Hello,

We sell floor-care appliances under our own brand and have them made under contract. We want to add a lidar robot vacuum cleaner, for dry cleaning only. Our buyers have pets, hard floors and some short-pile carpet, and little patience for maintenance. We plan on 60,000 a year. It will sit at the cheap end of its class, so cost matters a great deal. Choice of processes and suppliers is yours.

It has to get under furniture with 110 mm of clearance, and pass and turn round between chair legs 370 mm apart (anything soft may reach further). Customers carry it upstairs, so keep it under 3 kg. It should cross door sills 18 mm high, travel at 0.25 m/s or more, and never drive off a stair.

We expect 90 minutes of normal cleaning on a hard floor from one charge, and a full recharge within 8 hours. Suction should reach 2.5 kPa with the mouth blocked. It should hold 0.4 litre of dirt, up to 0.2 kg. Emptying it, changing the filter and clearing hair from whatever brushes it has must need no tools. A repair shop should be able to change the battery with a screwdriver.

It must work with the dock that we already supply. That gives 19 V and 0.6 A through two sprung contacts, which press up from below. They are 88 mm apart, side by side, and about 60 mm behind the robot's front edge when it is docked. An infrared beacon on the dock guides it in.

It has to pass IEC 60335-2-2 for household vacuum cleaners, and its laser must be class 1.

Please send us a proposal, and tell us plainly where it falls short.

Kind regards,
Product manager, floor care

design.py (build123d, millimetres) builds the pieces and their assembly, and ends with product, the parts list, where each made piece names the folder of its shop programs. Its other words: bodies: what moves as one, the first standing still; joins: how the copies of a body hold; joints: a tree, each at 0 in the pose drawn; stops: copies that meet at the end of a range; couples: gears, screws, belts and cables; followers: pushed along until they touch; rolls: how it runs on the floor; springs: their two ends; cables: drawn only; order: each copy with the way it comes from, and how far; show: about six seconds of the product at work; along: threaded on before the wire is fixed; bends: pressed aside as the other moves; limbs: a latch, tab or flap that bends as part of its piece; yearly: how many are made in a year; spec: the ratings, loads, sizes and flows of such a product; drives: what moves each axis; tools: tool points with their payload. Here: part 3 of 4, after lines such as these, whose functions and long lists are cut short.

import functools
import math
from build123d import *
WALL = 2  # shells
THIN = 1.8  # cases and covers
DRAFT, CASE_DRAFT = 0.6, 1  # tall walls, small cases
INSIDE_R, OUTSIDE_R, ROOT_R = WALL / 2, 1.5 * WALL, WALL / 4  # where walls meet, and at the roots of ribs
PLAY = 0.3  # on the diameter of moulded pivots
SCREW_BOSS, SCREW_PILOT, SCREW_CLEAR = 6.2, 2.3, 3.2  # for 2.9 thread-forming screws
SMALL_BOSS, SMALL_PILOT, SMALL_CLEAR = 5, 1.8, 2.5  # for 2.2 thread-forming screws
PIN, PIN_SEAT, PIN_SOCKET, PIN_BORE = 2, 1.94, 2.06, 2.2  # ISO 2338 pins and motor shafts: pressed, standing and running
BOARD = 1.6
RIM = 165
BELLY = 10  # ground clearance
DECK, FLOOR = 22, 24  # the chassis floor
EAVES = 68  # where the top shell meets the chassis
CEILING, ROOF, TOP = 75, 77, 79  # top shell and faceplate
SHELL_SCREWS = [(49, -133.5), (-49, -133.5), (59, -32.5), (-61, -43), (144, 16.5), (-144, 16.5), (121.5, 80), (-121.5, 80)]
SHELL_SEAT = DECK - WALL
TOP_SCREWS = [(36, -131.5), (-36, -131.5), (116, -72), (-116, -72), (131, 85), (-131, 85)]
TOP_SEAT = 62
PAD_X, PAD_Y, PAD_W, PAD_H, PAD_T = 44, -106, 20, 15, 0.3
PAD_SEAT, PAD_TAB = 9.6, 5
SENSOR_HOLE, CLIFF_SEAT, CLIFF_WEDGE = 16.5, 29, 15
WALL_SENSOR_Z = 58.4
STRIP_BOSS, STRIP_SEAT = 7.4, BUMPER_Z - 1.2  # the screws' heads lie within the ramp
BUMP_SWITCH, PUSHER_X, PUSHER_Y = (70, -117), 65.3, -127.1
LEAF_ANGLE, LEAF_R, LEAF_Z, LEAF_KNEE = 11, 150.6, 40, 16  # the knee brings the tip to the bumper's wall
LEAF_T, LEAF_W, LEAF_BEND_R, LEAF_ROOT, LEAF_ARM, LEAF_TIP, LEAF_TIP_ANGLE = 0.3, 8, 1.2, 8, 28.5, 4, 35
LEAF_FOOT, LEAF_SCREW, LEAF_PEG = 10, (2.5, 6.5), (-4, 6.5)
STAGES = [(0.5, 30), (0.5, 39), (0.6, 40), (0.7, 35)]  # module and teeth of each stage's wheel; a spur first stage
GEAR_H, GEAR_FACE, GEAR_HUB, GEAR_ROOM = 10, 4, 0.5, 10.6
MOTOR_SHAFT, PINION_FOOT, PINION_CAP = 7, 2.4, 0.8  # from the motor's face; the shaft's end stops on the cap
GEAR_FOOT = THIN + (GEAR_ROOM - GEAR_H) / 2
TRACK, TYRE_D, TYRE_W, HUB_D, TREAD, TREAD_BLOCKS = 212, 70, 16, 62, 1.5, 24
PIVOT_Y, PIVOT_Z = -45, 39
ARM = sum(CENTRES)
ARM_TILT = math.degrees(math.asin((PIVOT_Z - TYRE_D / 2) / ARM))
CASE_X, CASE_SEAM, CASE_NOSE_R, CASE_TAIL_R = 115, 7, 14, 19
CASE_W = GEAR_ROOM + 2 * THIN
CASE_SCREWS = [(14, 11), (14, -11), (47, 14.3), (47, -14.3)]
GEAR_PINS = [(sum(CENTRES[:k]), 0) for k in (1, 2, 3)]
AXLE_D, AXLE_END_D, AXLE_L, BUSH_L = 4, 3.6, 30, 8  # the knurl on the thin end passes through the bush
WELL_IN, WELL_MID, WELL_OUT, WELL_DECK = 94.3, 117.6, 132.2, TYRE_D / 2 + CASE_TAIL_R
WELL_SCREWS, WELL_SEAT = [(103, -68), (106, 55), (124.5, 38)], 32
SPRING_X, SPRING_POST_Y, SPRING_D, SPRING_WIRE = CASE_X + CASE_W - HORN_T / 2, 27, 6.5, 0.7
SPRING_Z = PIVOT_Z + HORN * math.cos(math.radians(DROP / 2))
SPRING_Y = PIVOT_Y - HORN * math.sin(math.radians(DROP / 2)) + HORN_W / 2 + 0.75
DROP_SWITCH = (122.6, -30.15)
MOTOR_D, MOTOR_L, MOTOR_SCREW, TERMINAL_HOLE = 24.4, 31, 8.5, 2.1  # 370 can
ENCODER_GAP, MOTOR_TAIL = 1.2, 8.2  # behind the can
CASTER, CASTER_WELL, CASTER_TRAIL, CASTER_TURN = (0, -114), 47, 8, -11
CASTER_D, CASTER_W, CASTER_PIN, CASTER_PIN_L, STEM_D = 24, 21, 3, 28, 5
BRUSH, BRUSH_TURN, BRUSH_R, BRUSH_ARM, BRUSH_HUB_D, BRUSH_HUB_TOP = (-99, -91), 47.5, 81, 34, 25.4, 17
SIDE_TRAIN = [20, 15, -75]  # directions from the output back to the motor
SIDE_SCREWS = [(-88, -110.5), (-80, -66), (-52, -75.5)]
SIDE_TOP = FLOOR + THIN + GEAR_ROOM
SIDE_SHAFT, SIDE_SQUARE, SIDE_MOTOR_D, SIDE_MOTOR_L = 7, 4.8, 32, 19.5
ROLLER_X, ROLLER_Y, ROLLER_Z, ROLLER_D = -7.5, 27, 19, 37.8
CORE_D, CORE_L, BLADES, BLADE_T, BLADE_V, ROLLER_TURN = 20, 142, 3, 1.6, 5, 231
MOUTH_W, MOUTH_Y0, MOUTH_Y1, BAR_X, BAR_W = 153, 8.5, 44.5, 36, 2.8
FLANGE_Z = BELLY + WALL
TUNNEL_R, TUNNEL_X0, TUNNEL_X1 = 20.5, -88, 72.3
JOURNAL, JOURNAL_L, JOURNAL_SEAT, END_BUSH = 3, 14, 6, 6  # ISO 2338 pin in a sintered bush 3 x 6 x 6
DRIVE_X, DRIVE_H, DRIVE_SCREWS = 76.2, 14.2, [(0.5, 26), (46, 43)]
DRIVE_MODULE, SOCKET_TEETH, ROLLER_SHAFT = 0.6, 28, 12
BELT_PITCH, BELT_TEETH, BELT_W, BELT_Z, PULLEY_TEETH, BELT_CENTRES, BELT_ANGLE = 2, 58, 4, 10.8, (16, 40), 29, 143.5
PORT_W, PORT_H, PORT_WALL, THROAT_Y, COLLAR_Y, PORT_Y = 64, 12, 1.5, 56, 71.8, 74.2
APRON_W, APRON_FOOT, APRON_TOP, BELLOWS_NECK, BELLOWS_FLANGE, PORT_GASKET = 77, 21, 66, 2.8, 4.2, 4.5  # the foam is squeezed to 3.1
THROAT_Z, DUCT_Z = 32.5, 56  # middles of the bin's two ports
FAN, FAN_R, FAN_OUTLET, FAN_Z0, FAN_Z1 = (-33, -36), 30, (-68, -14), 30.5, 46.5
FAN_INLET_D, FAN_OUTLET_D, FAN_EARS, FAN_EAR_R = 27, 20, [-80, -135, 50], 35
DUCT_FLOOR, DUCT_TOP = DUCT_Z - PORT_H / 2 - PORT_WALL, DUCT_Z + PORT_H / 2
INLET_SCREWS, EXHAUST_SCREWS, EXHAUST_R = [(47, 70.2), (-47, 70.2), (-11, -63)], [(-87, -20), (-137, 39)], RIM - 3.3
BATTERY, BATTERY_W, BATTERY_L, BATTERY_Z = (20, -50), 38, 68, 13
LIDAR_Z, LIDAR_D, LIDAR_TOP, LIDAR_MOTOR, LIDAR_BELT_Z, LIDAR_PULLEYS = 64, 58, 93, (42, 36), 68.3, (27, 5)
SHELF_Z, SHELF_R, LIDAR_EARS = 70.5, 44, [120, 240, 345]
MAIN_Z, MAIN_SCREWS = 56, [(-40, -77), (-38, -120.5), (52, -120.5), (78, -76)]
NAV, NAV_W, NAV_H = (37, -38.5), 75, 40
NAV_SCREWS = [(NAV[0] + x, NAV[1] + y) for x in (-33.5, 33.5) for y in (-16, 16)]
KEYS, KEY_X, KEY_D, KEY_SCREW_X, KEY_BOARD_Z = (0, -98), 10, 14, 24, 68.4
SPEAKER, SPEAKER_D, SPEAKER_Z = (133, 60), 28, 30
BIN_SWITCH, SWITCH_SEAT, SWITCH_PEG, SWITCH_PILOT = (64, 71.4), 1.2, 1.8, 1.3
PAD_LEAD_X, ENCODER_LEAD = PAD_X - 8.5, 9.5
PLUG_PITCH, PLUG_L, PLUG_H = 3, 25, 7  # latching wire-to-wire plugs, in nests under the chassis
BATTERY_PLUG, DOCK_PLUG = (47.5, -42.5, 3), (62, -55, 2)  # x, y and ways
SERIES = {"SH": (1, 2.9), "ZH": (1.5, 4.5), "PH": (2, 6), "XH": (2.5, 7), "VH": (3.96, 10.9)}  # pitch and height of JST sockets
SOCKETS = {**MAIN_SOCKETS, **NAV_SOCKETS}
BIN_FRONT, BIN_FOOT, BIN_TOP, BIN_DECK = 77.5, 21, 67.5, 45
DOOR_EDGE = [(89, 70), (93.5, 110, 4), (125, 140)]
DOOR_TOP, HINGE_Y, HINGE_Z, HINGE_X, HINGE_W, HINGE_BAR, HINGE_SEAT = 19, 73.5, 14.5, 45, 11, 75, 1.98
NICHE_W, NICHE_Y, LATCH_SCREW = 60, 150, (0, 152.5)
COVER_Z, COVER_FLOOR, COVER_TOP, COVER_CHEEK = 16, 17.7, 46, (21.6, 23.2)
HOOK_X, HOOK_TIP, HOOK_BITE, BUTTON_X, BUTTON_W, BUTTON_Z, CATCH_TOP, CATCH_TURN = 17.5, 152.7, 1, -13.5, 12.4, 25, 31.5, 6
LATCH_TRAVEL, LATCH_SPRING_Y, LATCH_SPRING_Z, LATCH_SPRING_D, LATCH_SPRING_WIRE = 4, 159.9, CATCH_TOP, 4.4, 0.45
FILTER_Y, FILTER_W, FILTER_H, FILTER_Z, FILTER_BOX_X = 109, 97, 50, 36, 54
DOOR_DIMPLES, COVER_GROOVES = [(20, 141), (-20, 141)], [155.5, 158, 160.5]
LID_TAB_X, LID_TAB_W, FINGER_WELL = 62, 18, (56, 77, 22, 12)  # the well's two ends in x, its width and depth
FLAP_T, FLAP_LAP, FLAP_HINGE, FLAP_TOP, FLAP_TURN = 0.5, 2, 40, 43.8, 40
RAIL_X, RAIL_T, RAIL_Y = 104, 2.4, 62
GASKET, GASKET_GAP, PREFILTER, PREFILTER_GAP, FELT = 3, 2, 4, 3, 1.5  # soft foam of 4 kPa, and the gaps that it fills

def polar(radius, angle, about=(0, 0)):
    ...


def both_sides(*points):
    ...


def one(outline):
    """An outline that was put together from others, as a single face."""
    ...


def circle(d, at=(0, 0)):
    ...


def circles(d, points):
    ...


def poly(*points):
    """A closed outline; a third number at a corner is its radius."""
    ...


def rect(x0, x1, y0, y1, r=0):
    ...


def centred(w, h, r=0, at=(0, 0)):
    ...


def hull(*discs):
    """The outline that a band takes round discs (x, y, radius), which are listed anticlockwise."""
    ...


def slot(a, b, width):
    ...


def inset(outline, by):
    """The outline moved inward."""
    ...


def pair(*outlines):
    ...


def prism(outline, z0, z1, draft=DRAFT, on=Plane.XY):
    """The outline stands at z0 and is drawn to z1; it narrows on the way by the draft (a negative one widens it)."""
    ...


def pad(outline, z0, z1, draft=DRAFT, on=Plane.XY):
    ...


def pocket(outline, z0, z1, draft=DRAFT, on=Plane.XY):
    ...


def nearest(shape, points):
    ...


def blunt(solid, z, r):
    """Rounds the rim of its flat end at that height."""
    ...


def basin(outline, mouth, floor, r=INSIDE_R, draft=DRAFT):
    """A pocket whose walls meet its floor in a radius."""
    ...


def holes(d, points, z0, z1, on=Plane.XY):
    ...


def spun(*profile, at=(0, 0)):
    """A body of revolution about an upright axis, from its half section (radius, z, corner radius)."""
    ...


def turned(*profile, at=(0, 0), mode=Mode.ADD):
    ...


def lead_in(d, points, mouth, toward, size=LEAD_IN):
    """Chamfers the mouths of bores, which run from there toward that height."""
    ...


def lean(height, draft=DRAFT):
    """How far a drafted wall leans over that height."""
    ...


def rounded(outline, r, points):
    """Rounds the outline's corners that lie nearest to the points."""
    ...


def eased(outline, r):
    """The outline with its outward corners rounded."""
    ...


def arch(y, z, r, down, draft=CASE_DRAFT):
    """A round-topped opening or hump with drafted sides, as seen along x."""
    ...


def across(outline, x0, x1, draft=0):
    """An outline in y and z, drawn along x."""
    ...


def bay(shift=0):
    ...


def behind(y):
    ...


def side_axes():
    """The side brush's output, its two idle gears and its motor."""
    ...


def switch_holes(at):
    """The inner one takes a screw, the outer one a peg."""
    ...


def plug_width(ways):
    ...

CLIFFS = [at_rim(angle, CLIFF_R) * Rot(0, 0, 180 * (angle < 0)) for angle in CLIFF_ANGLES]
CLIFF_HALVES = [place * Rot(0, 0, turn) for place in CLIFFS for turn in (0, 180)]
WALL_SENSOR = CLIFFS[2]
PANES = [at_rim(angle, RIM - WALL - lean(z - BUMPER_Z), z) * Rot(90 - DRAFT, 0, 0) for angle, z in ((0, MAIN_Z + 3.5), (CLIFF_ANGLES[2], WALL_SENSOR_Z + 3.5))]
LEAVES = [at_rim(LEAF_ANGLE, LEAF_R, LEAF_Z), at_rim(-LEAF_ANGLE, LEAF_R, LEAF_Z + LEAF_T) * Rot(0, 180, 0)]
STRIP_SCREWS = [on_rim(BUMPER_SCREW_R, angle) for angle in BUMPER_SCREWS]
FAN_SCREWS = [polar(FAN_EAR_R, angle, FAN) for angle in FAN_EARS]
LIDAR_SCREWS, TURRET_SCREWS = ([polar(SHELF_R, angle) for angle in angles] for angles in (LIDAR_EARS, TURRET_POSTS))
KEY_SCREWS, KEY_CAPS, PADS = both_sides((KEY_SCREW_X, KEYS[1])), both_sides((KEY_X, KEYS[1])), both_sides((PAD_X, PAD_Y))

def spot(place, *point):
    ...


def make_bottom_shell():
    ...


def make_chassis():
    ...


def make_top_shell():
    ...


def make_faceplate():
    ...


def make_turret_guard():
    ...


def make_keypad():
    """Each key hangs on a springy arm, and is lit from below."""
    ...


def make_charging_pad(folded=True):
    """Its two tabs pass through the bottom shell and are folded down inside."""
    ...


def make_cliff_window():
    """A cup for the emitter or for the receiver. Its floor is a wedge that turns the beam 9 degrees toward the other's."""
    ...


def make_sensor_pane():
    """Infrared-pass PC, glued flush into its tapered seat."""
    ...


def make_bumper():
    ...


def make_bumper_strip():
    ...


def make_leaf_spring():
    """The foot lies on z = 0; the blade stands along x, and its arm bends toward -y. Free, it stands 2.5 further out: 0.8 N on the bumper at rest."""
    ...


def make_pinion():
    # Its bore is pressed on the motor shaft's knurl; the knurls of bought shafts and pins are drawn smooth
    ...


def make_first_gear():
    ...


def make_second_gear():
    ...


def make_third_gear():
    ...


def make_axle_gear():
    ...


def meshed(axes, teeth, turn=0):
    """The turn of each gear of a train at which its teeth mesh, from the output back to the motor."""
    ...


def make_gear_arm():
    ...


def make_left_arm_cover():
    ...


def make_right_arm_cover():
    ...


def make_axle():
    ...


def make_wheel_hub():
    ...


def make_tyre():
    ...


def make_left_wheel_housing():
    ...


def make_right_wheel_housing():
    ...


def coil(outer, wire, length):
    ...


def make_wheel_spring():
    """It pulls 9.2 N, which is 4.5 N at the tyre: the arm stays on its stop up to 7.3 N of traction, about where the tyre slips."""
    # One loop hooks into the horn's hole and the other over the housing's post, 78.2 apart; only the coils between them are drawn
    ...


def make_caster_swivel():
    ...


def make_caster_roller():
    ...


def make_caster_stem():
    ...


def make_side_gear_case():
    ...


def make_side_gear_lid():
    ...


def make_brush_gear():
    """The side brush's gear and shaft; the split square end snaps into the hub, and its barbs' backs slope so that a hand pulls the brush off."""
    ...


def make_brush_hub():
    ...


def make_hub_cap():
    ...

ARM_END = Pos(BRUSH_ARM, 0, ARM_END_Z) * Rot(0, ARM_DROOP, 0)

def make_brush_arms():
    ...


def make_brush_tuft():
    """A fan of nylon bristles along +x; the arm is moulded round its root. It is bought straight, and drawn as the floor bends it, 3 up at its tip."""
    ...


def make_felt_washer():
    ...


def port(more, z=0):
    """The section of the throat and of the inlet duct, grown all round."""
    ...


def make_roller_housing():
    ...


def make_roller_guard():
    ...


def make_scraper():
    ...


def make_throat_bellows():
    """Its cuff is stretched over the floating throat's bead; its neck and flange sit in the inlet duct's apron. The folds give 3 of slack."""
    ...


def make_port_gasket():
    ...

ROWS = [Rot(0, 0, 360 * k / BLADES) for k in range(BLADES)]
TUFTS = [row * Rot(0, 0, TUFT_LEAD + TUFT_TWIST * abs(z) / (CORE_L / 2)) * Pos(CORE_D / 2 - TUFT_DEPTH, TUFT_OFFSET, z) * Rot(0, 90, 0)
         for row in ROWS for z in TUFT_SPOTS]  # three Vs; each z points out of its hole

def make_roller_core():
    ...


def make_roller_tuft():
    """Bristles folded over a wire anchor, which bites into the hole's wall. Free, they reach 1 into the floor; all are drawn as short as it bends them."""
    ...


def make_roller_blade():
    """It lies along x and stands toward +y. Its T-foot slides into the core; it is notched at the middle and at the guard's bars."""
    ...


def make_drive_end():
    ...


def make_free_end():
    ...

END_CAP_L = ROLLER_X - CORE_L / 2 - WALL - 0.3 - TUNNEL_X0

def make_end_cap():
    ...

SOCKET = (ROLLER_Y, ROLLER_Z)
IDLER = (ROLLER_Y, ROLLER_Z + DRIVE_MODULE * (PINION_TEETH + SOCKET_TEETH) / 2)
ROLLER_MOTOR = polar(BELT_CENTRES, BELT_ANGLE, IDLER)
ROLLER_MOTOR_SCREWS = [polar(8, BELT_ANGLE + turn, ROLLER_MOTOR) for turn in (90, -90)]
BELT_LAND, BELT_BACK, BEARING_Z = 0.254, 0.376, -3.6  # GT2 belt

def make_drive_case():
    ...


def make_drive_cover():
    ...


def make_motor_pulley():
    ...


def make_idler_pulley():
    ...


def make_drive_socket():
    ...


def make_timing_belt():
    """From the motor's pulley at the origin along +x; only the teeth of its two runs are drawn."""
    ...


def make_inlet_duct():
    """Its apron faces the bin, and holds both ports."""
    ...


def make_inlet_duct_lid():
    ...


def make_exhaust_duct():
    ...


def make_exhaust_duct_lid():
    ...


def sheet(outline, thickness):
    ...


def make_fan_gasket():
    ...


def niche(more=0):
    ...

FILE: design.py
def door_zone(more=0):
    edge = [(x + more, y - 0.4 * more, *r) for x, y, *r in DOOR_EDGE]
    return poly(*edge, (edge[-1][0], 200), (-edge[-1][0], 200), *[(-x, *rest) for x, *rest in edge[::-1]])


def bin_plan(less=0):
    return one(circle(2 * (RIM - less)) & bay(1 + 1.15 * less) & behind(BIN_FRONT + less))


def chamber_plan(less=0):
    """The door, and with less the dirt chamber over it."""
    return one((circle(2 * (RIM - max(less, 0.4))) & door_zone(-less) & behind(BIN_FRONT + less)) - niche(less))


def bin_belly(skin=0):
    return spun((0, BELLY + skin), (134 - 0.1 * skin, BELLY + skin, 60 - skin), (RIM + 5, 18.3 + skin), (RIM + 5, 90), (0, 90))


def bin_hollow(outline, mouth):
    """A pocket down to the belly's inner face, with round corners."""
    hollow = prism(eased(outline, INSIDE_R + 0.2), mouth, BELLY) & bin_belly(WALL)
    add(hollow.fillet(INSIDE_R, [edge for edge in hollow.edges() if edge.bounding_box().max.Z < mouth - 1]), mode=Mode.SUBTRACT)


def filter_box(more=0):
    return rect(-FILTER_BOX_X - more, FILTER_BOX_X + more, BIN_FRONT + 2.5 - more, 139 + more, 5 + more)


def filter_outline(more=0):
    return centred(FILTER_W + 2 * more, FILTER_H + 2 * more, max(3 + more, 1), (0, FILTER_Y))


def finger_wells(more=0):
    x0, x1, width, _ = FINGER_WELL
    return pair(rect(x0 - 2 * more, x1 + more, FILTER_Y - width / 2 - more, FILTER_Y + width / 2 + more, 3 + more))


def lid_tabs(more=0):
    return rect(-LID_TAB_X - more, LID_TAB_X + more, FILTER_Y - LID_TAB_W / 2 - more, FILTER_Y + LID_TAB_W / 2 + more, 2 + more)


def make_bin_body():
    under_roof, well_floor = BIN_TOP - WALL, BIN_TOP - FINGER_WELL[3]
    with BuildPart() as body:
        pad(bin_plan(), BIN_FOOT, BIN_TOP)
        for wing in prism(bin_plan() - door_zone(0.5), BIN_FOOT, BELLY - 1):
            add(wing & bin_belly())
        # the dirt chamber: under the filter's box, under the finger wells, and up to the roof round both
        skin, corner = WALL - lean(BIN_TOP - BIN_FOOT), INSIDE_R + 0.6
        box_x, well_x, well_w = FILTER_BOX_X + skin, FINGER_WELL[1] + skin, FINGER_WELL[2] + 2 * skin
        round_box = eased(one(chamber_plan(WALL) - filter_box(skin) - rect(-box_x, box_x, HINGE_Y, FILTER_Y)), corner)
        round_wells = one(round_box - centred(2 * well_x, well_w, 3 + skin, (0, FILTER_Y)))
        basin(eased(chamber_plan(WALL), corner), BIN_FOOT, BIN_DECK)
        basin(round_box, BIN_FOOT, well_floor - WALL)
        basin(rounded(round_wells, corner, both_sides((box_x, FILTER_Y - well_w / 2), (box_x, FILTER_Y + well_w / 2))), BIN_FOOT, under_roof)
        for well in finger_wells():  # a fingertip gets under the lid's tabs here
            basin(well, BIN_TOP, well_floor)
        pocket(lid_tabs(0.4), BIN_TOP, under_roof - 0.2, 0)
        basin(niche(), BELLY, under_roof)
        basin(filter_box(), BIN_TOP, BIN_DECK + WALL)
        pocket(filter_box(1.5), BIN_TOP, BIN_TOP - 1, 0)
        pocket(filter_outline(0.4), BIN_DECK - 1, BIN_DECK + WALL, 0)
        for wing in (bin_plan(WALL) - door_zone()).faces():  # the wings are hollow from above
            basin(eased(wing, corner), BIN_TOP, BIN_FOOT + WALL)
        for wing in (bin_plan(WALL + 0.7) - door_zone(0.5 + WALL)).faces():
            bin_hollow(wing, BIN_FOOT + WALL + INSIDE_R)
        pad(rect(-APRON_W / 2, APRON_W / 2, BIN_FRONT - 0.2, BIN_FRONT + 1), BIN_FOOT, BIN_TOP, 0)  # flat face for the port gasket
        pocket([port(0, THROAT_Z), port(0, DUCT_Z)], -BIN_FRONT + 1, -BIN_FRONT - 3.5, 0, Plane.XZ)
        lug = poly((HINGE_Y - 2.8, HINGE_Z - 2.8, 2.7), (HINGE_Y + 2.8, HINGE_Z - 2.8, 2.7), (HINGE_Y + 3.3, BIN_FOOT),
                   (BIN_FRONT + 1, BIN_FOOT), (BIN_FRONT + 1, DECK - 0.4), (HINGE_Y - 3, DECK - 0.4, 1))
        for x in (HINGE_X, -HINGE_X):
            add(across(lug, -RIM, RIM) & prism(centred(HINGE_W, 30, 0, (x, HINGE_Y)), DECK, BELLY))
            pocket(centred(HINGE_W - 5.6, 2.8, 0, (x, HINGE_Y)), DECK, HINGE_Z + 2.4)
            gusset = poly((HINGE_Y - 2.6, BIN_FOOT), (BIN_FRONT + 1, BIN_FOOT), (BIN_FRONT + 1, 36), (HINGE_Y - 2.6, DECK - 0.4))
            add(across(gusset, -RIM, RIM) & prism(centred(2.2, 30, 0, (x - math.copysign(HINGE_W / 2 - 1.3, x), HINGE_Y)), BIN_FOOT, BIN_TOP))
        rails = pair(rect(RAIL_X - RAIL_T / 2, RAIL_X + RAIL_T / 2, RAIL_Y, 85.2))
        pad(rails, BIN_FOOT, FLANGE_Z + 0.1)
        pad(rails, BIN_FOOT, DECK - 0.3, 0)
        add(across(circle(PIN_BORE, (HINGE_Y, HINGE_Z)), -HINGE_BAR, HINGE_BAR), mode=Mode.SUBTRACT)
        for side in (1, -1):  # the hinge pins go in through a notch in each rail
            add(across(arch(HINGE_Y, HINGE_Z, PIN, 5), side * (RAIL_X - RAIL_T), side * (RAIL_X + RAIL_T)), mode=Mode.SUBTRACT)
        # in the latch's niche
        pad(circle(SMALL_BOSS, LATCH_SCREW), COVER_FLOOR, under_roof + 1, -DRAFT)
        pad(centred(2.4, 2, 0, (0, NICHE_Y)), BIN_FOOT, under_roof + 1, -DRAFT)
        pad(pair(rect(11.4, 12.6, NICHE_Y - 1, 155.5)), CATCH_TOP + 0.5, under_roof + 1, -DRAFT)
        fillet(nearest(body.part, both_sides((11, NICHE_Y + 0.5, BIN_DECK), (13, NICHE_Y + 0.5, BIN_DECK))), ROOT_R)
        pocket(circle(SMALL_PILOT, LATCH_SCREW), COVER_FLOOR, 27)
        pocket(circle(3.6, LATCH_SCREW), BIN_TOP, 29)
        pocket(rect(-10.4, 10.4, 156, 162.7), under_roof - 1, BIN_TOP, 0)
    return body.part


def make_bin_door():
    knuckles = [x + side * (HINGE_W / 2 + 2.3) for x in (HINGE_X, -HINGE_X) for side in (1, -1)]
    with BuildPart() as door:
        add(prism(chamber_plan(), DOOR_TOP, BELLY - 1) & bin_belly())
        bin_hollow(chamber_plan(2.4), DOOR_TOP + WALL + INSIDE_R)
        bar = rect(-HINGE_BAR, HINGE_BAR, HINGE_Y - 3.5, BIN_FRONT + 1, 1) - pair(centred(HINGE_W + 0.6, 12, 0, (HINGE_X, BIN_FRONT - 6.1)))
        over_bar = rect(HINGE_Y - 5, BIN_FRONT + 0.1, BELLY + 2.2, DOOR_TOP, 0.8)
        add(prism(bar, BELLY + 0.6, BELLY + 2.8, 0) - across(over_bar, -RIM, RIM))
        pad([rect(x - 2, x + 2, HINGE_Y - 3, BIN_FRONT + 1) for x in knuckles], BELLY + 1, HINGE_Z + 3)
        add(across(circle(HINGE_SEAT, (HINGE_Y, HINGE_Z)), -60, 60), mode=Mode.SUBTRACT)
        hook = poly((NICHE_Y - 1, DOOR_TOP - 2), (HOOK_TIP - 1.2, DOOR_TOP - 2), (HOOK_TIP - 1.2, DOOR_TOP), (HOOK_TIP, DOOR_TOP), (HOOK_TIP, DOOR_TOP + 0.5),
                    (HOOK_TIP - 1.4, DOOR_TOP + 2.6), (NICHE_Y + 0.4, DOOR_TOP + 2.6), (NICHE_Y + 0.4, DOOR_TOP), (NICHE_Y - 1, DOOR_TOP))
        add(across(hook, HOOK_X - 2.5, HOOK_X + 2.5))  # flat below, and a lead-in above
        holes(3, DOOR_DIMPLES, BELLY, BELLY + 2.4)
    return door.part


def inlet_flap_outline():
    """y runs up from the line on which it bends; the strip above that is glued to the bin's wall."""
    return rect(-PORT_W / 2 - FLAP_LAP, PORT_W / 2 + FLAP_LAP, THROAT_Z - PORT_H / 2 - FLAP_LAP - FLAP_HINGE, FLAP_TOP - FLAP_HINGE, 1.5)


def make_inlet_flap():
    """About 90 Pa of the fan's suction opens it; it falls shut when the fan stops, and keeps the dirt in the bin."""
    return sheet(inlet_flap_outline(), FLAP_T)


def door_gasket_outline():
    return one(chamber_plan() - chamber_plan(3.6))


def make_door_gasket():
    return sheet(door_gasket_outline(), GASKET)


def latch_plan():
    return one(niche(-0.9) & circle(2 * RIM - 1))

def make_latch_cover():
    """It closes the latch's niche; its post is the door catch's pivot and guides the latch spring."""
    within, (x0, x1), r = circle(2 * RIM - 4.6), COVER_CHEEK, 0.7
    with BuildPart() as cover:
        pad(latch_plan() + circle(4.4, LATCH_SCREW), COVER_Z, COVER_FLOOR, 0)
        pad(latch_plan(), COVER_FLOOR, COVER_TOP)
        pad(pair(one(rect(x0 - 0.1, x1 + 0.1, NICHE_Y, RIM) & niche(-0.3) & circle(2 * RIM - 3))), COVER_Z + 1, COVER_TOP, 0.5)  # the cheeks bear on the niche's wall
        for left, right in ((-NICHE_W, -x1), (-x0, x0), (x1, NICHE_W)):
            room = eased(one(within & rect(left, right, NICHE_Y - 10, RIM)), r + 0.1)
            add(blunt(prism(room, COVER_FLOOR, COVER_TOP + 1, -0.5), COVER_FLOOR, r), mode=Mode.SUBTRACT)
        pocket(within & rect(r + 0.1 - x0, 3.5, NICHE_Y, RIM), COVER_FLOOR, COVER_FLOOR + 1, -0.5)  # the catch stops on the wall here
        pocket(rect(HOOK_X - 3.1, HOOK_X + 3.1, NICHE_Y, HOOK_TIP + 0.6), COVER_Z, COVER_FLOOR, 0)  # the door's hook passes here
        pad(circle(3.4, CATCH_PIVOT), COVER_FLOOR, LATCH_TOP - LATCH_TRAVEL - 4, 0.5)
        add(button_window(), mode=Mode.SUBTRACT)
        holes(SMALL_CLEAR, [LATCH_SCREW], COVER_Z, COVER_Z + 2)
        pocket([(circle(2 * r + 0.8) - circle(2 * r - 0.8)) & niche(-2.4) for r in COVER_GROOVES], COVER_Z, COVER_Z + 0.4, 0)
    return cover.part


def button_window(reach=RIM + 1):
    return prism(rect(BUTTON_X - BUTTON_W / 2 - 0.6, BUTTON_X + BUTTON_W / 2 + 0.6, COVER_FLOOR, CATCH_TOP + 0.6), -LATCH_SPRING_Y, -reach, 0, Plane.XZ)


def catch_peg():
    """It carries the spring, and meets the niche's wall when the catch is open."""
    turn = math.radians(CATCH_TURN)
    tip = LATCH_SPRING_Y - (LATCH_SPRING_Y - CATCH_SPRING_Y + (BUTTON_X - 1.6) * math.sin(turn)) / math.cos(turn)
    return prism(circle(3.2, (BUTTON_X, BUTTON_Z)), -tip, -LATCH_SPRING_Y - 0.5, 0, Plane.XZ)


def make_door_catch():
    """A rocker: a finger on the button at one end draws the toe at the other from under the door's hook."""
    band = lambda outer, x0, x1: one((circle(2 * outer) - circle(2 * RIM - 8.2)) & rect(x0, x1, NICHE_Y, RIM))
    with BuildPart() as catch:
        pad([circle(5.2, CATCH_PIVOT), band(RIM - 2.3, -20.7, -1), band(RIM - 1.4, BUTTON_X - BUTTON_W / 2, BUTTON_X + BUTTON_W / 2)], COVER_FLOOR, CATCH_TOP, 0.5)
        pad(rect(BUTTON_X - 2.6, BUTTON_X + 2.6, LATCH_SPRING_Y, LATCH_SPRING_Y + 1.5), COVER_FLOOR, CATCH_TOP, 0.5)  # the spring's seat
        add(catch_peg())
        pad(slot(CATCH_PIVOT, (HOOK_X + 1, HOOK_TIP + 2.8), 2.8), COVER_FLOOR, BUTTON_Z)
        pad(rect(HOOK_X - 3.3, HOOK_X + 2.5, HOOK_TIP - HOOK_BITE, HOOK_TIP + 3.4), COVER_FLOOR, DOOR_TOP, 0)
        pocket(circle(3.4 + PLAY, CATCH_PIVOT), COVER_FLOOR, CATCH_TOP, 0.5)
    return catch.part


def make_catch_spring():
    return coil(LATCH_SPRING_D, LATCH_SPRING_WIRE, LATCH_SPRING_Y - CATCH_SPRING_Y)


LATCH_TOP = BIN_TOP - WALL
CATCH_PIVOT, CATCH_SPRING_Y = (0, LATCH_SPRING_Y), NICHE_Y + 0.2
LATCH_SPRING_L = LATCH_TOP - 1.5 - LATCH_SPRING_Z


def make_bin_latch():
    """A finger goes in on each side of its tower, presses the tray down, and pulls the bin out by the tray's lip."""
    foot, front = COVER_TOP + LATCH_TRAVEL, 156.2
    tower = lambda wall: one(circle(2 * (RIM - 1.7 - wall)) & rect(wall - 11.5, 11.5 - wall, front + wall, 170))
    with BuildPart() as latch:
        pad(one(latch_plan() - rect(-13.2, 13.2, NICHE_Y, front)), foot, foot + THIN, 0)
        pad(one(latch_plan() - circle(2 * RIM - 4.4)), foot, foot + 4.5)
        pad(tower(0), foot + 1, LATCH_TOP)
        pad(rect(-14, 14, front, 162), foot, foot - 14)
        pocket(rect(-12.6, 12.6, front + 1.2, 170), foot, foot - 15, -DRAFT)
        pocket(tower(1.2), foot, LATCH_TOP - 1.5)
        hook = across(poly((156.4, LATCH_TOP), (162.1, LATCH_TOP), (162, EAVES + 3.5), (161.5, EAVES + 3.5), (156.5, BIN_TOP + 0.2)), -RIM, RIM)
        ramps = [centred(1.6, 20, 0, (x, LATCH_SPRING_Y)) for x in (-9.2, 0, 9.2)]  # at 37 degrees: pushed home, the bin clicks in
        add([hook & part for part in prism([rect(-9, 9, 160.2, RIM), *ramps], LATCH_TOP, TOP)])
    return latch.part


def make_latch_spring():
    return coil(LATCH_SPRING_D, LATCH_SPRING_WIRE, LATCH_SPRING_L)


FRAME_SEAT = BIN_DECK + WALL + GASKET_GAP


def make_filter_frame():
    with BuildPart() as frame:
        pad(filter_outline(), FRAME_SEAT, FILTER_Z)
        pad(filter_outline(3.3), FRAME_SEAT, FRAME_SEAT + 1.6, 0)
        pocket(filter_outline(-1.5), FRAME_SEAT + 1.6, FILTER_Z + 1.6)
        pocket([centred(43.5, 20.5, 2, (x, FILTER_Y + y)) for x in (-23.2, 23.2) for y in (-11.7, 11.7)], FILTER_Z, FILTER_Z + 2, 0)
    return frame.part


def filter_gasket_outline():
    return one((filter_outline(3.4) & filter_box(-1.3)) - filter_outline(0.2))


def make_filter_gasket():
    return sheet(filter_gasket_outline(), GASKET)


def prefilter_outline():
    """It is wider than the frame's pocket, so that no air passes round the filter."""
    return filter_outline(-1.1)


def make_prefilter():
    return sheet(prefilter_outline(), PREFILTER)


def make_filter():
    z0, z1, pleats = FILTER_Z + 1.6 + PREFILTER_GAP, FRAME_SEAT + 1.6, 22
    step = (FILTER_W - 6) / pleats
    folds = [((k - pleats) * step / 2, z0 + 0.3 if k % 2 else z1 - 1.2) for k in range(2 * pleats + 1)]
    with BuildPart() as cartridge:
        pad(filter_outline(-1.7) - filter_outline(-3.7), z0, z1, 0)
        pad(poly(*folds, *[(x, z + 1.1) for x, z in folds[::-1]]), 3 - FILTER_Y - FILTER_H / 2, FILTER_H / 2 - FILTER_Y - 3, 0, Plane.XZ)
    return cartridge.part


def make_bin_lid():
    under = BIN_TOP - WALL
    with BuildPart() as lid:
        pad(filter_box(-0.3), under, BIN_TOP, 0)
        pad(filter_box(1.2), BIN_TOP - 1, BIN_TOP, 0)  # it seats in the roof, and so sets the squeeze under the filter
        pad(filter_box(-1.6) - filter_box(-3), under, under - 3, 0)
        pad([centred(6, 1.4, 0, (x, FILTER_Y + y)) for x in (-47.5, 47.5) for y in (-18, 18)], FRAME_SEAT + 1.6, under, -DRAFT)  # they hold the filter down
        pad(lid_tabs(), under, BIN_TOP, 0)
    return lid.part


def make_lid_seal():
    with BuildPart() as seal:
        pad(filter_box(-0.6) - filter_box(-1.6), 0, 2.5, 0)
        pad(filter_box(0.35) - filter_box(-1), 1, 1.7, 0)  # the lip: a quarter of squeeze; about 15 N under a tab peels the lid out
    return seal.part


# ---------------------------------------------------------------- boards
def main_board_outline():
    return one(poly((-46, -68, 2), (-46, -125.5, 2), (-16, -125.5, 2), (-16, -144, 2), (16, -144, 2), (16, -125.5, 2),
                    (62, -125.5, 2), (92, -103, 2), (92, -68, 2)) - circles(SCREW_CLEAR, MAIN_SCREWS))


def navigation_board_outline():
    return one(centred(NAV_W, NAV_H, 2, NAV) - circles(SMALL_CLEAR, NAV_SCREWS))


def key_board_outline():
    return one(centred(2 * KEY_SCREW_X + 9, 24, 2) - circles(SMALL_CLEAR, both_sides((KEY_SCREW_X, 0))))


def sensor_board_outline():
    return one(poly((-12, -4.7, 1), (SENSOR_HOLE + 3.6, -4.7, 3.5), (SENSOR_HOLE + 3.6, 4.7, 3.5), (-12, 4.7, 1)) - circle(SMALL_CLEAR, (SENSOR_HOLE, 0)))


def encoder_board_outline():
    return one(circle(MOTOR_D) - circle(6.8))


def make_main_board():
    return sheet(main_board_outline(), BOARD)


def make_navigation_board():
    return sheet(navigation_board_outline(), BOARD)


def make_key_board():
    return sheet(key_board_outline(), BOARD)


def make_cliff_board():
    return sheet(sensor_board_outline(), BOARD)


def make_wall_sensor_board():
    return sheet(sensor_board_outline(), BOARD)


def make_encoder_board():
    return sheet(encoder_board_outline() - circles(TERMINAL_HOLE, [(0, MOTOR_SCREW), (0, -MOTOR_SCREW)]), BOARD)


# ---------------------------------------------------------------- bought units
def make_can_motor(d, length, boss, shaft, screw_at, thread):
    """Its front lies on z = 0 and its can at -z; screws and terminals lie along y."""
    ends = [(0, screw_at), (0, -screw_at)]
    with BuildPart() as motor:
        turned((0, -length - 1.5), (3.2, -length - 1.5), (3.2, -length), (d / 2 - 0.5, -length),
               (d / 2 - 0.5, 3 - length), (d / 2, 3 - length), (d / 2, 0, 0.9), (boss / 2, 0), (boss / 2, 1.5), (0, 1.5))
        pad([centred(2, 0.4, 0, at) for at in ends], -length, -length - 3, 0)
        holes(shaft + 0.04, [(0, 0)], -length - 2, 2)
        holes(thread, ends, -3, 0)
    return motor.part


def make_pin(d, z0, z1):
    with BuildPart() as pin:
        turned((0, z0), (0.4 * d, z0), (d / 2, z0 + 0.1 * d), (d / 2, z1 - 0.1 * d), (0.4 * d, z1), (0, z1))
    return pin.part


def make_ring(outside, bore, height):
    return sheet(circle(outside) - circle(bore), height)


def make_encoder_magnet():
    """A flat ram pushes it on, and stops on the shaft's end."""
    with BuildPart() as magnet:
        add(make_ring(13, PIN - 0.03, 3))
        lead_in(PIN - 0.03, [(0, 0)], 3, 0)
    return magnet.part


def make_screw(d, length, head, height, pointed=True):
    """A cross-recessed pan head on z = 0, with its shank toward -z."""
    tip = [(0.1 * d, -length), (d / 2, 0.8 * d - length)] if pointed else [(0.38 * d, -length), (d / 2, 0.12 * d - length)]
    with BuildPart() as screw:
        turned((0, -length), *tip, (d / 2, 0), (head / 2, 0), (head / 2, height, 0.55 * height), (0, height))
        pocket([centred(0.55 * head, 0.12 * head), centred(0.12 * head, 0.55 * head)], height, 0.4 * height, 0)
    return screw.part


SWITCH_HINGE, SWITCH_T, SWITCH_LIFT, SWITCH_STROKE = (-5.4, 5.3), 5.8, 12.5, 10.5  # 13 x 6 lever switch
BIN_PRESS = 8.7


def make_switch_case():
    with BuildPart() as case:
        pad(rect(-6.4, 6.4, -1.5, 5, 0.4), 0, SWITCH_T, 0)
        holes(2, switch_holes((0, 0)), 0, SWITCH_T)
        holes(1.3, [SWITCH_HINGE], 1.2, SWITCH_T - 1.2)
        pad([centred(0.5, 3.6, 0, (x, -3.2)) for x in (-5.08, 0, 5.08)], 2.3, 3.5, 0)
    return case.part


def make_switch_lever():
    with BuildPart() as lever:
        pad([circle(1.2), rect(0, 10.8, -0.15, 0.15)], 1.3, SWITCH_T - 1.3, 0)
    return lever.part


def make_fan_housing():
    volute = hull((*FAN, FAN_R), (*FAN_OUTLET, 13))
    with BuildPart() as fan:
        pad(volute, FAN_Z0, FAN_Z1, 0)
        pad([slot(FAN, at, 7.4) for at in FAN_SCREWS], FAN_Z0, FAN_Z0 + WALL, 0)
        pad(circle(31, FAN), FAN_Z0, 16, 0)  # brushless motor and its driver
        pocket(inset(volute, 1.5), FAN_Z0 + 1.5, FAN_Z1 - 1.5, 0)
        pocket([circle(FAN_INLET_D, FAN), circle(FAN_OUTLET_D, FAN_OUTLET)], FAN_Z1 - 2, FAN_Z1, 0)
        holes(3.05, [FAN], 18, FAN_Z0 + 2)
        holes(SCREW_CLEAR, FAN_SCREWS, FAN_Z0, FAN_Z0 + WALL)
    return fan.part


def make_fan_impeller():
    with BuildPart() as impeller:
        turned((0, 18.05), (1.5, 18.05), (1.5, FAN_Z0 + 2.2), (26, FAN_Z0 + 2.2), (26, FAN_Z0 + 3.4), (7, FAN_Z0 + 3.4), (2, FAN_Z0 + 9), (0, FAN_Z0 + 9))
        with PolarLocations(0, 9):
            pad(poly((11, 0), (19, 5, 14), (22, 13), (21.2, 13.4), (18.4, 5.7, 13), (10.6, 0.8)), FAN_Z0 + 3, FAN_Z1 - 3, 0)
        pad(circle(52) - circle(FAN_INLET_D), FAN_Z1 - 3.2, FAN_Z1 - 2.2, 0)
    return impeller.part


def make_battery():
    with BuildPart() as pack:
        pad(centred(BATTERY_W, BATTERY_W, 9.2, (0, BATTERY_W / 2)), -BATTERY_L / 2, BATTERY_L / 2, 0, Plane.XZ)
        fillet(pack.faces().filter_by(Axis.Y).edges(), 3.5)
    return pack.part


def make_plug(ways):
    """Plug and socket, mated, with the latch below."""
    with BuildPart() as plug:
        pad(centred(plug_width(ways), PLUG_L, 0.4), 0, 2 - PLUG_H, 0)
        pad(centred(3.6, 12), 2 - PLUG_H, -PLUG_H, 0)
    return plug.part


def make_speaker():
    with BuildPart() as speaker:
        turned((0, -3), (6.7, -3), (6.7, -1.2), (11, -1.2), (12, 0), (SPEAKER_D / 2, 0), (SPEAKER_D / 2, 2), (12, 2), (5, 0.6), (0, 1.4))
        pad(centred(3, 5, 0, (-8.7, 0)), -1.2, -1.8, 0)  # solder pads
    return speaker.part


def make_lidar_base():
    with BuildPart() as base:
        pad(hull((0, 0, 32), (*LIDAR_MOTOR, 13)), LIDAR_Z, LIDAR_Z + WALL, 0)
        pad([slot(polar(32.5, angle), polar(SHELF_R, angle), 6) for angle in LIDAR_EARS], LIDAR_Z + WALL - 0.5, LIDAR_Z + 4, 0)
        pocket(circles(5.4, LIDAR_SCREWS), LIDAR_Z, LIDAR_Z + WALL, 0)
        pad(circle(25) - circle(12), LIDAR_Z + WALL, LIDAR_Z + 9, 0)  # carries the bearing and the primary coil
        holes(SMALL_CLEAR, LIDAR_SCREWS, LIDAR_Z, LIDAR_Z + 4)
        holes(6.5, [LIDAR_MOTOR], LIDAR_Z, LIDAR_Z + WALL)
    return base.part


def make_lidar_rotor():
    r, groove, foot, eye = LIDAR_D / 2, LIDAR_PULLEYS[0], LIDAR_Z + WALL + 0.5, 86
    with BuildPart() as rotor:
        turned((12.55, foot), (groove + 1.2, foot), (groove + 1.2, LIDAR_BELT_Z - 1), (groove, LIDAR_BELT_Z - 1), (groove, LIDAR_BELT_Z + 1),
               (r, LIDAR_BELT_Z + 1), (r, LIDAR_TOP, 2), (0, LIDAR_TOP), (0, LIDAR_Z + 9.05), (12.55, LIDAR_Z + 9.05))
        pocket([circle(9, (10, eye)), circle(6, (-12, eye))], r + 1, r - 7, 0, Plane.XZ)  # lens and laser
    return rotor.part


def make_lidar_motor():
    with BuildPart() as motor:
        turned((0, -12.5), (MOTOR_D / 2, -12.5, 0.5), (MOTOR_D / 2, 0, 0.9), (3.2, 0), (3.2, 1.5), (0, 1.5))
        pad([centred(2, 0.4, 0, (0, y)) for y in (-MOTOR_SCREW, MOTOR_SCREW)], -12.5, -15, 0)
        holes(2.04, [(0, 0)], -10, 2)
    return motor.part


def make_lidar_pulley():
    r, z = LIDAR_PULLEYS[1], LIDAR_BELT_Z - LIDAR_Z
    with BuildPart() as pulley:
        turned((0, -9.95), (1, -9.95), (1, z - 1.8), (r + 1.2, z - 1.8), (r + 1.2, z - 1), (r, z - 1), (r, z + 1), (r + 1.2, z + 1), (r + 1.2, z + 1.8), (0, z + 1.8))
    return pulley.part


def make_lidar_belt():
    cord = 1.5
    path = hull((0, 0, LIDAR_PULLEYS[0] + cord / 2), (*LIDAR_MOTOR, LIDAR_PULLEYS[1] + cord / 2)).outer_wire()
    with BuildPart() as belt:
        with BuildSketch(Plane(path @ 0, z_dir=path % 0)):
            Circle(cord / 2)
        sweep(path=path)
    return belt.part


# ---------------------------------------------------------------- where the modules lie
SIDES = (1, -1)  # left, right
UPSIDE_DOWN = Rot(180, 0, 0)
TEETH = [teeth for _, teeth in STAGES]
ARMS = [Plane((side * CASE_X, PIVOT_Y, PIVOT_Z), (0, math.cos(math.radians(ARM_TILT)), -math.sin(math.radians(ARM_TILT))), (side, 0, 0)).location for side in SIDES]
WHEEL_TRAIN = meshed([(ARM, 0), *GEAR_PINS[::-1], (0, 0)], TEETH[::-1])  # axle, third, second and first gear, pinion
SIDE_GEARS = [Pos(0, 0, FLOOR) * place for place in meshed(side_axes(), TEETH[:0:-1], BRUSH_TURN)]
UPRIGHT, INVERTED = Pos(0, 0, GEAR_FOOT), Pos(0, 0, GEAR_FOOT + GEAR_H) * UPSIDE_DOWN
SIDE_MOTOR = Pos(*side_axes()[3], SIDE_TOP + THIN) * Rot(0, 0, SIDE_TRAIN[2]) * UPSIDE_DOWN
BRUSH_PLACE = Pos(*BRUSH) * Rot(0, 0, BRUSH_TURN)
SWIVEL = Pos(*CASTER) * Rot(0, 0, CASTER_TURN)
CASTER_AXLE = SWIVEL * Pos(0, CASTER_TRAIL, CASTER_D / 2) * Rot(0, 90, 0)
DRIVE = Plane.YZ.offset(DRIVE_X).location
DRIVE_TRAIN = [DRIVE * place for place in meshed([SOCKET, IDLER], [SOCKET_TEETH], ROLLER_TURN)]
DRIVE_MOTOR = DRIVE * Pos(*ROLLER_MOTOR) * Rot(0, 0, BELT_ANGLE + 180)
ROLLER = Plane.YZ.offset(ROLLER_X).location * Pos(*SOCKET) * Rot(0, 0, ROLLER_TURN)
FREE_END, END_CAP_PLACE = ROLLER * Pos(0, 0, -CORE_L / 2) * UPSIDE_DOWN, Plane.YZ.offset(TUNNEL_X0).location * Pos(*SOCKET)
INLET_FLAP = Pos(0, BIN_FRONT + WALL + lean(FLAP_HINGE - BIN_FOOT), FLAP_HINGE) * Rot(90 - DRAFT, 0, 0) * Pos(0, 0, -FLAP_T)
SWITCH_LEFT, SWITCH_RIGHT = Rot(0, 0, 180), Pos(0, 0, SWITCH_T) * UPSIDE_DOWN  # both with the lever forward
SWITCH_SEATS = [*both_sides((*BUMP_SWITCH, FLOOR + SWITCH_SEAT), (*DROP_SWITCH, WELL_DECK + WALL + SWITCH_SEAT)), (*BIN_SWITCH, FLOOR + SWITCH_SEAT)]
SWITCHES = [Pos(*at) * turn for at, turn in zip(SWITCH_SEATS, (SWITCH_LEFT, SWITCH_RIGHT, SWITCH_RIGHT, SWITCH_LEFT, Pos()))]
SWITCH_PRESSED = [0, 0, 0, 0, BIN_PRESS]
CLIFF_BOARDS = [place * Pos(0, 0, CLIFF_SEAT) for place in CLIFFS]
ENCODERS = [arm * Pos(0, 0, -MOTOR_L - ENCODER_GAP) * UPSIDE_DOWN for arm in ARMS]
HINGE_PIN_L = 20


def heads_up(points, z):
    return [Pos(*at[:2], z) for at in points]


def heads_down(points, z):
    return [Pos(*at[:2], z) * UPSIDE_DOWN for at in points]


SCREWS = {  # 2.9 x 9.5
    "wheel housings": heads_up(both_sides(*WELL_SCREWS), WELL_SEAT + WALL),
    "side gearbox": heads_up(SIDE_SCREWS, SIDE_TOP + THIN),
    "fan": heads_up(FAN_SCREWS, FAN_Z0 + WALL),
    "ducts": heads_up(INLET_SCREWS + EXHAUST_SCREWS, DUCT_TOP),
    "main board": heads_up(MAIN_SCREWS, MAIN_Z + BOARD),
    "top shell": heads_down(TOP_SCREWS, TOP_SEAT),
    "bottom shell": heads_down(SHELL_SCREWS, SHELL_SEAT)}
SMALL_SCREWS = {  # 2.2 x 6.5
    "left arm": [ARMS[0] * place for place in heads_up(CASE_SCREWS, CASE_SEAM + 1.6)],
    "right arm": [ARMS[1] * place for place in heads_up(CASE_SCREWS, CASE_SEAM + 1.6)],
    "drive case": [DRIVE * place for place in heads_down(DRIVE_SCREWS, TUNNEL_X1 - WALL - DRIVE_X)],
    "drive cover": [DRIVE * place for place in heads_up(DRIVE_SCREWS, DRIVE_H + THIN)],
    "cliff boards": [place * Pos(SENSOR_HOLE, 0, BOARD) for place in CLIFF_BOARDS],
    "leaf springs": heads_up([spot(place, *LEAF_SCREW) for place in LEAVES], LEAF_Z + LEAF_T),
    "navigation board": heads_up(NAV_SCREWS, MAIN_Z + BOARD),
    "under the top": heads_down(LIDAR_SCREWS, LIDAR_Z + WALL) + heads_down(KEY_SCREWS, KEY_BOARD_Z) + heads_down([spot(WALL_SENSOR, SENSOR_HOLE, 0)], WALL_SENSOR_Z),
    "turret guard": heads_up(TURRET_SCREWS, SHELF_Z + 2 * WALL),
    "bumper strip": heads_down(STRIP_SCREWS, STRIP_SEAT),
    "latch cover": heads_down([LATCH_SCREW], COVER_Z)}


def copies(places, piece):
    return [place * piece for place in places]


def on_arms(place, piece):
    return [arm * place * piece for arm in ARMS]


if __name__ == "__main__":
    pinion, second_gear, third_gear, gear_pin = make_pinion(), make_second_gear(), make_third_gear(), make_pin(PIN, 0, 14)
    wheel_middle = Pos(ARM, 0, TRACK / 2 - CASE_X)
    motor_screws = heads_up([(0, MOTOR_SCREW), (0, -MOTOR_SCREW)], THIN)
    assembly = Compound(children=[
        make_chassis(),  # Chassis-1
        make_bottom_shell(),  # Bottom shell-1
        make_top_shell(),  # Top shell-1
        make_faceplate(),  # Faceplate-1
        make_turret_guard(),  # Turret guard-1
        Pos(*KEYS) * make_keypad(),  # Keypad-1
        *copies(heads_up(PADS, PAD_SEAT - PAD_T), make_charging_pad()),  # Charging pad
        *copies(CLIFF_HALVES, make_cliff_window()),  # Cliff window
        make_bumper(),  # Bumper-1
        make_bumper_strip(),  # Bumper strip-1
        *copies(PANES, make_sensor_pane()),  # Sensor pane
        *copies(LEAVES, make_leaf_spring()),  # Leaf spring

        make_left_wheel_housing(),  # Left wheel housing-1
        make_right_wheel_housing(),  # Right wheel housing-1
        *copies(ARMS, make_gear_arm()),  # Gear arm
        ARMS[0] * make_left_arm_cover(),  # Left arm cover-1
        ARMS[1] * make_right_arm_cover(),  # Right arm cover-1
        *copies(ARMS, make_can_motor(MOTOR_D, MOTOR_L, 6.4, PIN, MOTOR_SCREW, 3)),  # Wheel motor
        *copies(ARMS, make_pin(PIN, -MOTOR_L - MOTOR_TAIL, MOTOR_SHAFT)),  # Wheel motor shaft
        *on_arms(Pos(0, 0, -MOTOR_L - MOTOR_TAIL), make_encoder_magnet()),  # Encoder magnet
        *copies(ENCODERS, make_encoder_board()),  # Encoder board
        *on_arms(WHEEL_TRAIN[4], pinion),  # Pinion
        *on_arms(WHEEL_TRAIN[3] * UPRIGHT, make_first_gear()),  # First gear
        *on_arms(WHEEL_TRAIN[2] * INVERTED, second_gear),  # Second gear
        *on_arms(WHEEL_TRAIN[1] * UPRIGHT, third_gear),  # Third gear
        *on_arms(WHEEL_TRAIN[0] * UPRIGHT, make_axle_gear()),  # Axle gear
        *[arm * Pos(*at) * gear_pin for arm in ARMS for at in GEAR_PINS],  # Gear pin
        *on_arms(Pos(ARM, 0, -BUSH_L), make_ring(8, AXLE_D + 0.04, BUSH_L)),  # Axle bush
        *on_arms(Pos(ARM, 0), make_axle()),  # Axle
        *on_arms(wheel_middle, make_wheel_hub()),  # Wheel hub
        *copies([ARMS[0] * wheel_middle * UPSIDE_DOWN, ARMS[1] * wheel_middle], make_tyre()),  # Tyre
        *copies([Pos(side * SPRING_X, SPRING_Y, SPRING_Z) * Rot(-90, 0, 0) for side in SIDES], make_wheel_spring()),  # Wheel spring

        SWIVEL * make_caster_swivel(),  # Caster swivel-1
        SWIVEL * make_caster_stem(),  # Caster stem-1
        CASTER_AXLE * make_caster_roller(),  # Caster roller-1
        CASTER_AXLE * Pos(0, 0, -CASTER_PIN_L / 2) * make_pin(CASTER_PIN, 0, CASTER_PIN_L),  # Caster pin-1

        make_side_gear_case(),  # Side gear case-1
        make_side_gear_lid(),  # Side gear lid-1
        SIDE_MOTOR * make_can_motor(SIDE_MOTOR_D, SIDE_MOTOR_L, 6.4, PIN, MOTOR_SCREW, 3),  # Side brush motor-1
        SIDE_MOTOR * make_pin(PIN, -SIDE_MOTOR_L, MOTOR_SHAFT),  # Side brush motor shaft-1
        SIDE_GEARS[3] * Pos(0, 0, CASE_W) * UPSIDE_DOWN * pinion,  # Pinion-3
        SIDE_GEARS[2] * INVERTED * second_gear,  # Second gear-3
        SIDE_GEARS[1] * UPRIGHT * third_gear,  # Third gear-3
        *copies(SIDE_GEARS[1:3], gear_pin),  # Gear pin
        BRUSH_PLACE * make_brush_gear(),  # Brush gear-1
        Pos(*BRUSH, BRUSH_HUB_TOP) * make_felt_washer(),  # Felt washer-1
        BRUSH_PLACE * make_brush_hub(),  # Brush hub-1
        BRUSH_PLACE * make_hub_cap(),  # Hub cap-1
        BRUSH_PLACE * make_brush_arms(),  # Brush arms-1
        *copies([BRUSH_PLACE * Rot(0, 0, 120 * k) * ARM_END for k in range(3)], make_brush_tuft()),  # Brush tuft

        make_roller_housing(),  # Roller housing-1
        make_roller_guard(),  # Roller guard-1
        Pos(ROLLER_X, MOUTH_Y1) * make_scraper(),  # Scraper-1
        DRIVE * make_drive_case(),  # Drive case-1
        DRIVE * make_drive_cover(),  # Drive cover-1
        DRIVE_MOTOR * make_can_motor(27.7, 37.8, 10, 2.3, 8, 2.5),  # Roller motor-1
        DRIVE_MOTOR * make_pin(2.3, -37.8, ROLLER_SHAFT),  # Roller motor shaft-1
        DRIVE_MOTOR * make_motor_pulley(),  # Motor pulley-1
        DRIVE_MOTOR * Pos(0, 0, BELT_Z) * make_timing_belt(),  # Timing belt-1
        DRIVE_TRAIN[1] * make_idler_pulley(),  # Idler pulley-1
        DRIVE_TRAIN[1] * make_pin(PIN, 0, 16),  # Idler pin-1
        DRIVE_TRAIN[0] * make_drive_socket(),  # Drive socket-1
        DRIVE_TRAIN[0] * Pos(0, 0, BEARING_Z) * make_ring(19, 12.96, 5),  # Bearing outer ring-1
        DRIVE_TRAIN[0] * Pos(0, 0, BEARING_Z) * make_ring(12.9, 10, 5),  # Bearing inner ring-1
        ROLLER * make_roller_core(),  # Roller core-1
        *copies([ROLLER * row * Plane.ZX.location for row in ROWS], make_roller_blade()),  # Roller blade
        *copies([ROLLER * place for place in TUFTS], make_roller_tuft()),  # Roller tuft
        ROLLER * Pos(0, 0, CORE_L / 2) * make_drive_end(),  # Drive end-1
        FREE_END * make_free_end(),  # Free end-1
        FREE_END * Pos(0, 0, -JOURNAL_SEAT) * make_pin(JOURNAL, 0, JOURNAL_L),  # Roller pin-1
        END_CAP_PLACE * make_end_cap(),  # End cap-1
        END_CAP_PLACE * Pos(0, 0, END_CAP_L - END_BUSH) * make_ring(END_BUSH, JOURNAL + 0.04, END_BUSH),  # Roller bush-1

        make_fan_housing(),  # Suction fan-1
        Pos(*FAN) * make_fan_impeller(),  # Fan impeller-1
        Pos(0, 0, FAN_Z1) * make_fan_gasket(),  # Fan gasket-1
        make_inlet_duct(),  # Inlet duct-1
        make_inlet_duct_lid(),  # Inlet duct lid-1
        make_exhaust_duct(),  # Exhaust duct-1
        make_exhaust_duct_lid(),  # Exhaust duct lid-1
        make_throat_bellows(),  # Throat bellows-1
        Plane.XZ.offset(-PORT_Y - PORT_GASKET).location * make_port_gasket(),  # Port gasket-1

        make_bin_body(),  # Bin body-1
        INLET_FLAP * make_inlet_flap(),  # Inlet flap-1
        make_bin_door(),  # Bin door-1
        Pos(0, 0, DOOR_TOP) * make_door_gasket(),  # Door gasket-1
        *copies([Pos(side * HINGE_X - HINGE_PIN_L / 2, HINGE_Y, HINGE_Z) * Rot(0, 90, 0) for side in SIDES], make_pin(PIN, 0, HINGE_PIN_L)),  # Hinge pin
        make_bin_latch(),  # Bin latch-1
        Pos(0, LATCH_SPRING_Y, LATCH_SPRING_Z) * make_latch_spring(),  # Latch spring-1
        make_latch_cover(),  # Latch cover-1

        make_door_catch(),  # Door catch-1
        Pos(BUTTON_X, CATCH_SPRING_Y, BUTTON_Z) * Rot(-90, 0, 0) * make_catch_spring(),  # Catch spring-1
        Pos(0, 0, BIN_DECK + WALL) * make_filter_gasket(),  # Filter gasket-1
        make_filter_frame(),  # Filter frame-1
        Pos(0, 0, FILTER_Z + 1.6) * make_prefilter(),  # Prefilter-1
        make_filter(),  # Filter-1
        make_bin_lid(),  # Bin lid-1
        Pos(0, 0, BIN_TOP - WALL - 2.5) * make_lid_seal(),  # Lid seal-1

        make_lidar_base(),  # Lidar base-1
        make_lidar_rotor(),  # Lidar rotor-1
        Pos(*LIDAR_MOTOR, LIDAR_Z) * make_lidar_motor(),  # Lidar motor-1
        Pos(*LIDAR_MOTOR, LIDAR_Z) * make_lidar_pulley(),  # Lidar pulley-1
        Pos(0, 0, LIDAR_BELT_Z) * make_lidar_belt(),  # Lidar belt-1
        Pos(*BATTERY, BATTERY_Z) * make_battery(),  # Battery-1
        Pos(*BATTERY_PLUG[:2], DECK) * make_plug(BATTERY_PLUG[2]),  # Battery plug-1
        Pos(*DOCK_PLUG[:2], DECK) * make_plug(DOCK_PLUG[2]),  # Dock plug-1
        Pos(0, 0, MAIN_Z) * make_main_board(),  # Main board-1
        Pos(0, 0, MAIN_Z) * make_navigation_board(),  # Navigation board-1
        Pos(*KEYS, KEY_BOARD_Z) * make_key_board(),  # Key board-1
        *copies(CLIFF_BOARDS, make_cliff_board()),  # Cliff sensor board
        WALL_SENSOR * Pos(0, 0, WALL_SENSOR_Z) * make_wall_sensor_board(),  # Wall sensor board-1
        Pos(*SPEAKER, SPEAKER_Z) * make_speaker(),  # Speaker-1
        *copies(SWITCHES, make_switch_case()),  # Switch
        *copies([place * Pos(*SWITCH_HINGE) * Rot(0, 0, SWITCH_LIFT - pressed) for place, pressed in zip(SWITCHES, SWITCH_PRESSED)], make_switch_lever()),  # Switch lever

        *copies(sum(SCREWS.values(), []), make_screw(2.9, 9.5, 5.5, 2.4)),  # Screw
        *copies(sum(SMALL_SCREWS.values(), []), make_screw(2.2, 6.5, 4.2, 1.8)),  # Small screw
        *copies([motor * place for motor in (*ARMS, SIDE_MOTOR) for place in motor_screws], make_screw(3, 4, 5.6, 2.4, False)),  # Motor screw
        *copies([DRIVE * place for place in heads_up(ROLLER_MOTOR_SCREWS, THIN)], make_screw(2.5, 4, 5, 2.1, False)),  # Roller motor screw
        *copies([Pos(*switch_holes(at)[0], at[2] + SWITCH_T) for at in SWITCH_SEATS], make_screw(1.7, 9, 3.2, 1.4)),  # Switch screw
    ])


# ---------------------------------------------------------------- harness
def lead(d, colour, corners, body="frame", aside=(0, 0)):
    """A wire from a terminal on the body, along straight runs with rounded corners, to a socket; aside: its place in a bundle."""
    points = [Vector(p) for p in corners]
    runs = [(b - a).normalized() for a, b in zip(points, points[1:])]
    shift = Plane(origin=(0, 0, 0), z_dir=runs[0]).from_local_coords(aside)
    marks = [(points[0] + shift, runs[0])]
    for corner, before, after in zip(points[1:], runs, runs[1:]):
        angle = before.get_angle(after)
        setback = (BEND * d + 2 * shift.length) * math.tan(math.radians(angle) / 2)
        marks.append((corner - before * setback + shift, before))
        shift = shift.rotate(Axis((0, 0, 0), before.cross(after)), angle)
        marks.append((corner + after * setback + shift, after))
    marks.append((points[-1] + shift, runs[-1]))
    if body != "frame":
        del marks[1]  # the first bend is free to follow
    marks = [mark for k, mark in enumerate(marks) if k in (0, len(marks) - 1) or min((mark[0] - other[0]).length for other in (marks[k - 1], marks[-1])) > 1]
    return {"d": d, "finish": f"{colour} plastic",
            "through": [["frame" if k else body, [round(v, 2) for v in at], [round(v, 3) for v in to]] for k, (at, to) in enumerate(marks)]}


def loom(d, cores, corners, body="frame"):
    """A round bundle of wires."""
    radius = 0.52 * d / math.sin(math.pi / cores)
    return [lead(d, colour, corners, body, polar(radius, 360 * k / cores)) for k, colour in enumerate(("red", "black", "white", "yellow", "blue")[:cores])]


def into(socket, height, pin=0):
    """The last corner, at that height over a socket, and the cable's end in it."""
    x, y, turn, _, series = SOCKETS[socket]
    pitch, tall = SERIES[series]
    at = polar(pin * pitch, turn, (x, y))
    return [(*at, height), (*at, MAIN_Z + BOARD + tall)]


def twin(d, terminals, toward, corners, socket, height, body="frame"):
    """A red and a black wire, side by side, to the socket's two outer pins."""
    outer = (SOCKETS[socket][3] - 1) / 2
    stub = lambda at: [at, [a + b for a, b in zip(at, toward)]]
    beside = lambda side: [(x + side * 0.7 * d, y + side * 0.6 * d, z + side * 0.52 * d) for x, y, z in corners]
    return [lead(d, colour, [*stub(at), *beside(side), *into(socket, height + side * 0.52 * d, side * outer)], body) for at,
            side, colour in zip(terminals, (-1, 1), ("red", "black"))]


def switch_wires(k, rise, corners, socket, height):
    return twin(0.9, sorted(spot(SWITCHES[k], x, -4, SWITCH_T / 2) for x in (-5.08, 0)), (0, 0, rise), corners, socket, height)


def wheel_lead(side, corners, socket):
    x, y, z = spot(ENCODERS[side < 0], -ENCODER_LEAD, 0, BOARD)
    return loom(0.9, 5, [(x, y, z), (x - side * 5.4, y, z), (x - side * 3.5, y, 71), *corners, *into(socket, 71)], f"{'left' if side > 0 else 'right'} arm")


def pad_lead(side, colour):
    """From a pad's tab, in a loop under the chassis, to the dock plug."""
    x, y, _ = DOCK_PLUG
    z, end = DECK - 1.7, x - side * PLUG_PITCH / 2
    first = [(PAD_LEAD_X, PAD_Y), (48, -90)] if side > 0 else [(-PAD_LEAD_X, PAD_Y), (-28, -86.8)]
    loop = [(75 + side, first[1][1]), (75 + side, y + 22 + side), (end, y + 22 + side), (end, y + PLUG_L / 2)]
    return lead(1.3, colour, [(*first[0], FLANGE_Z + PAD_T), *[(*at, z) for at in first + loop]])
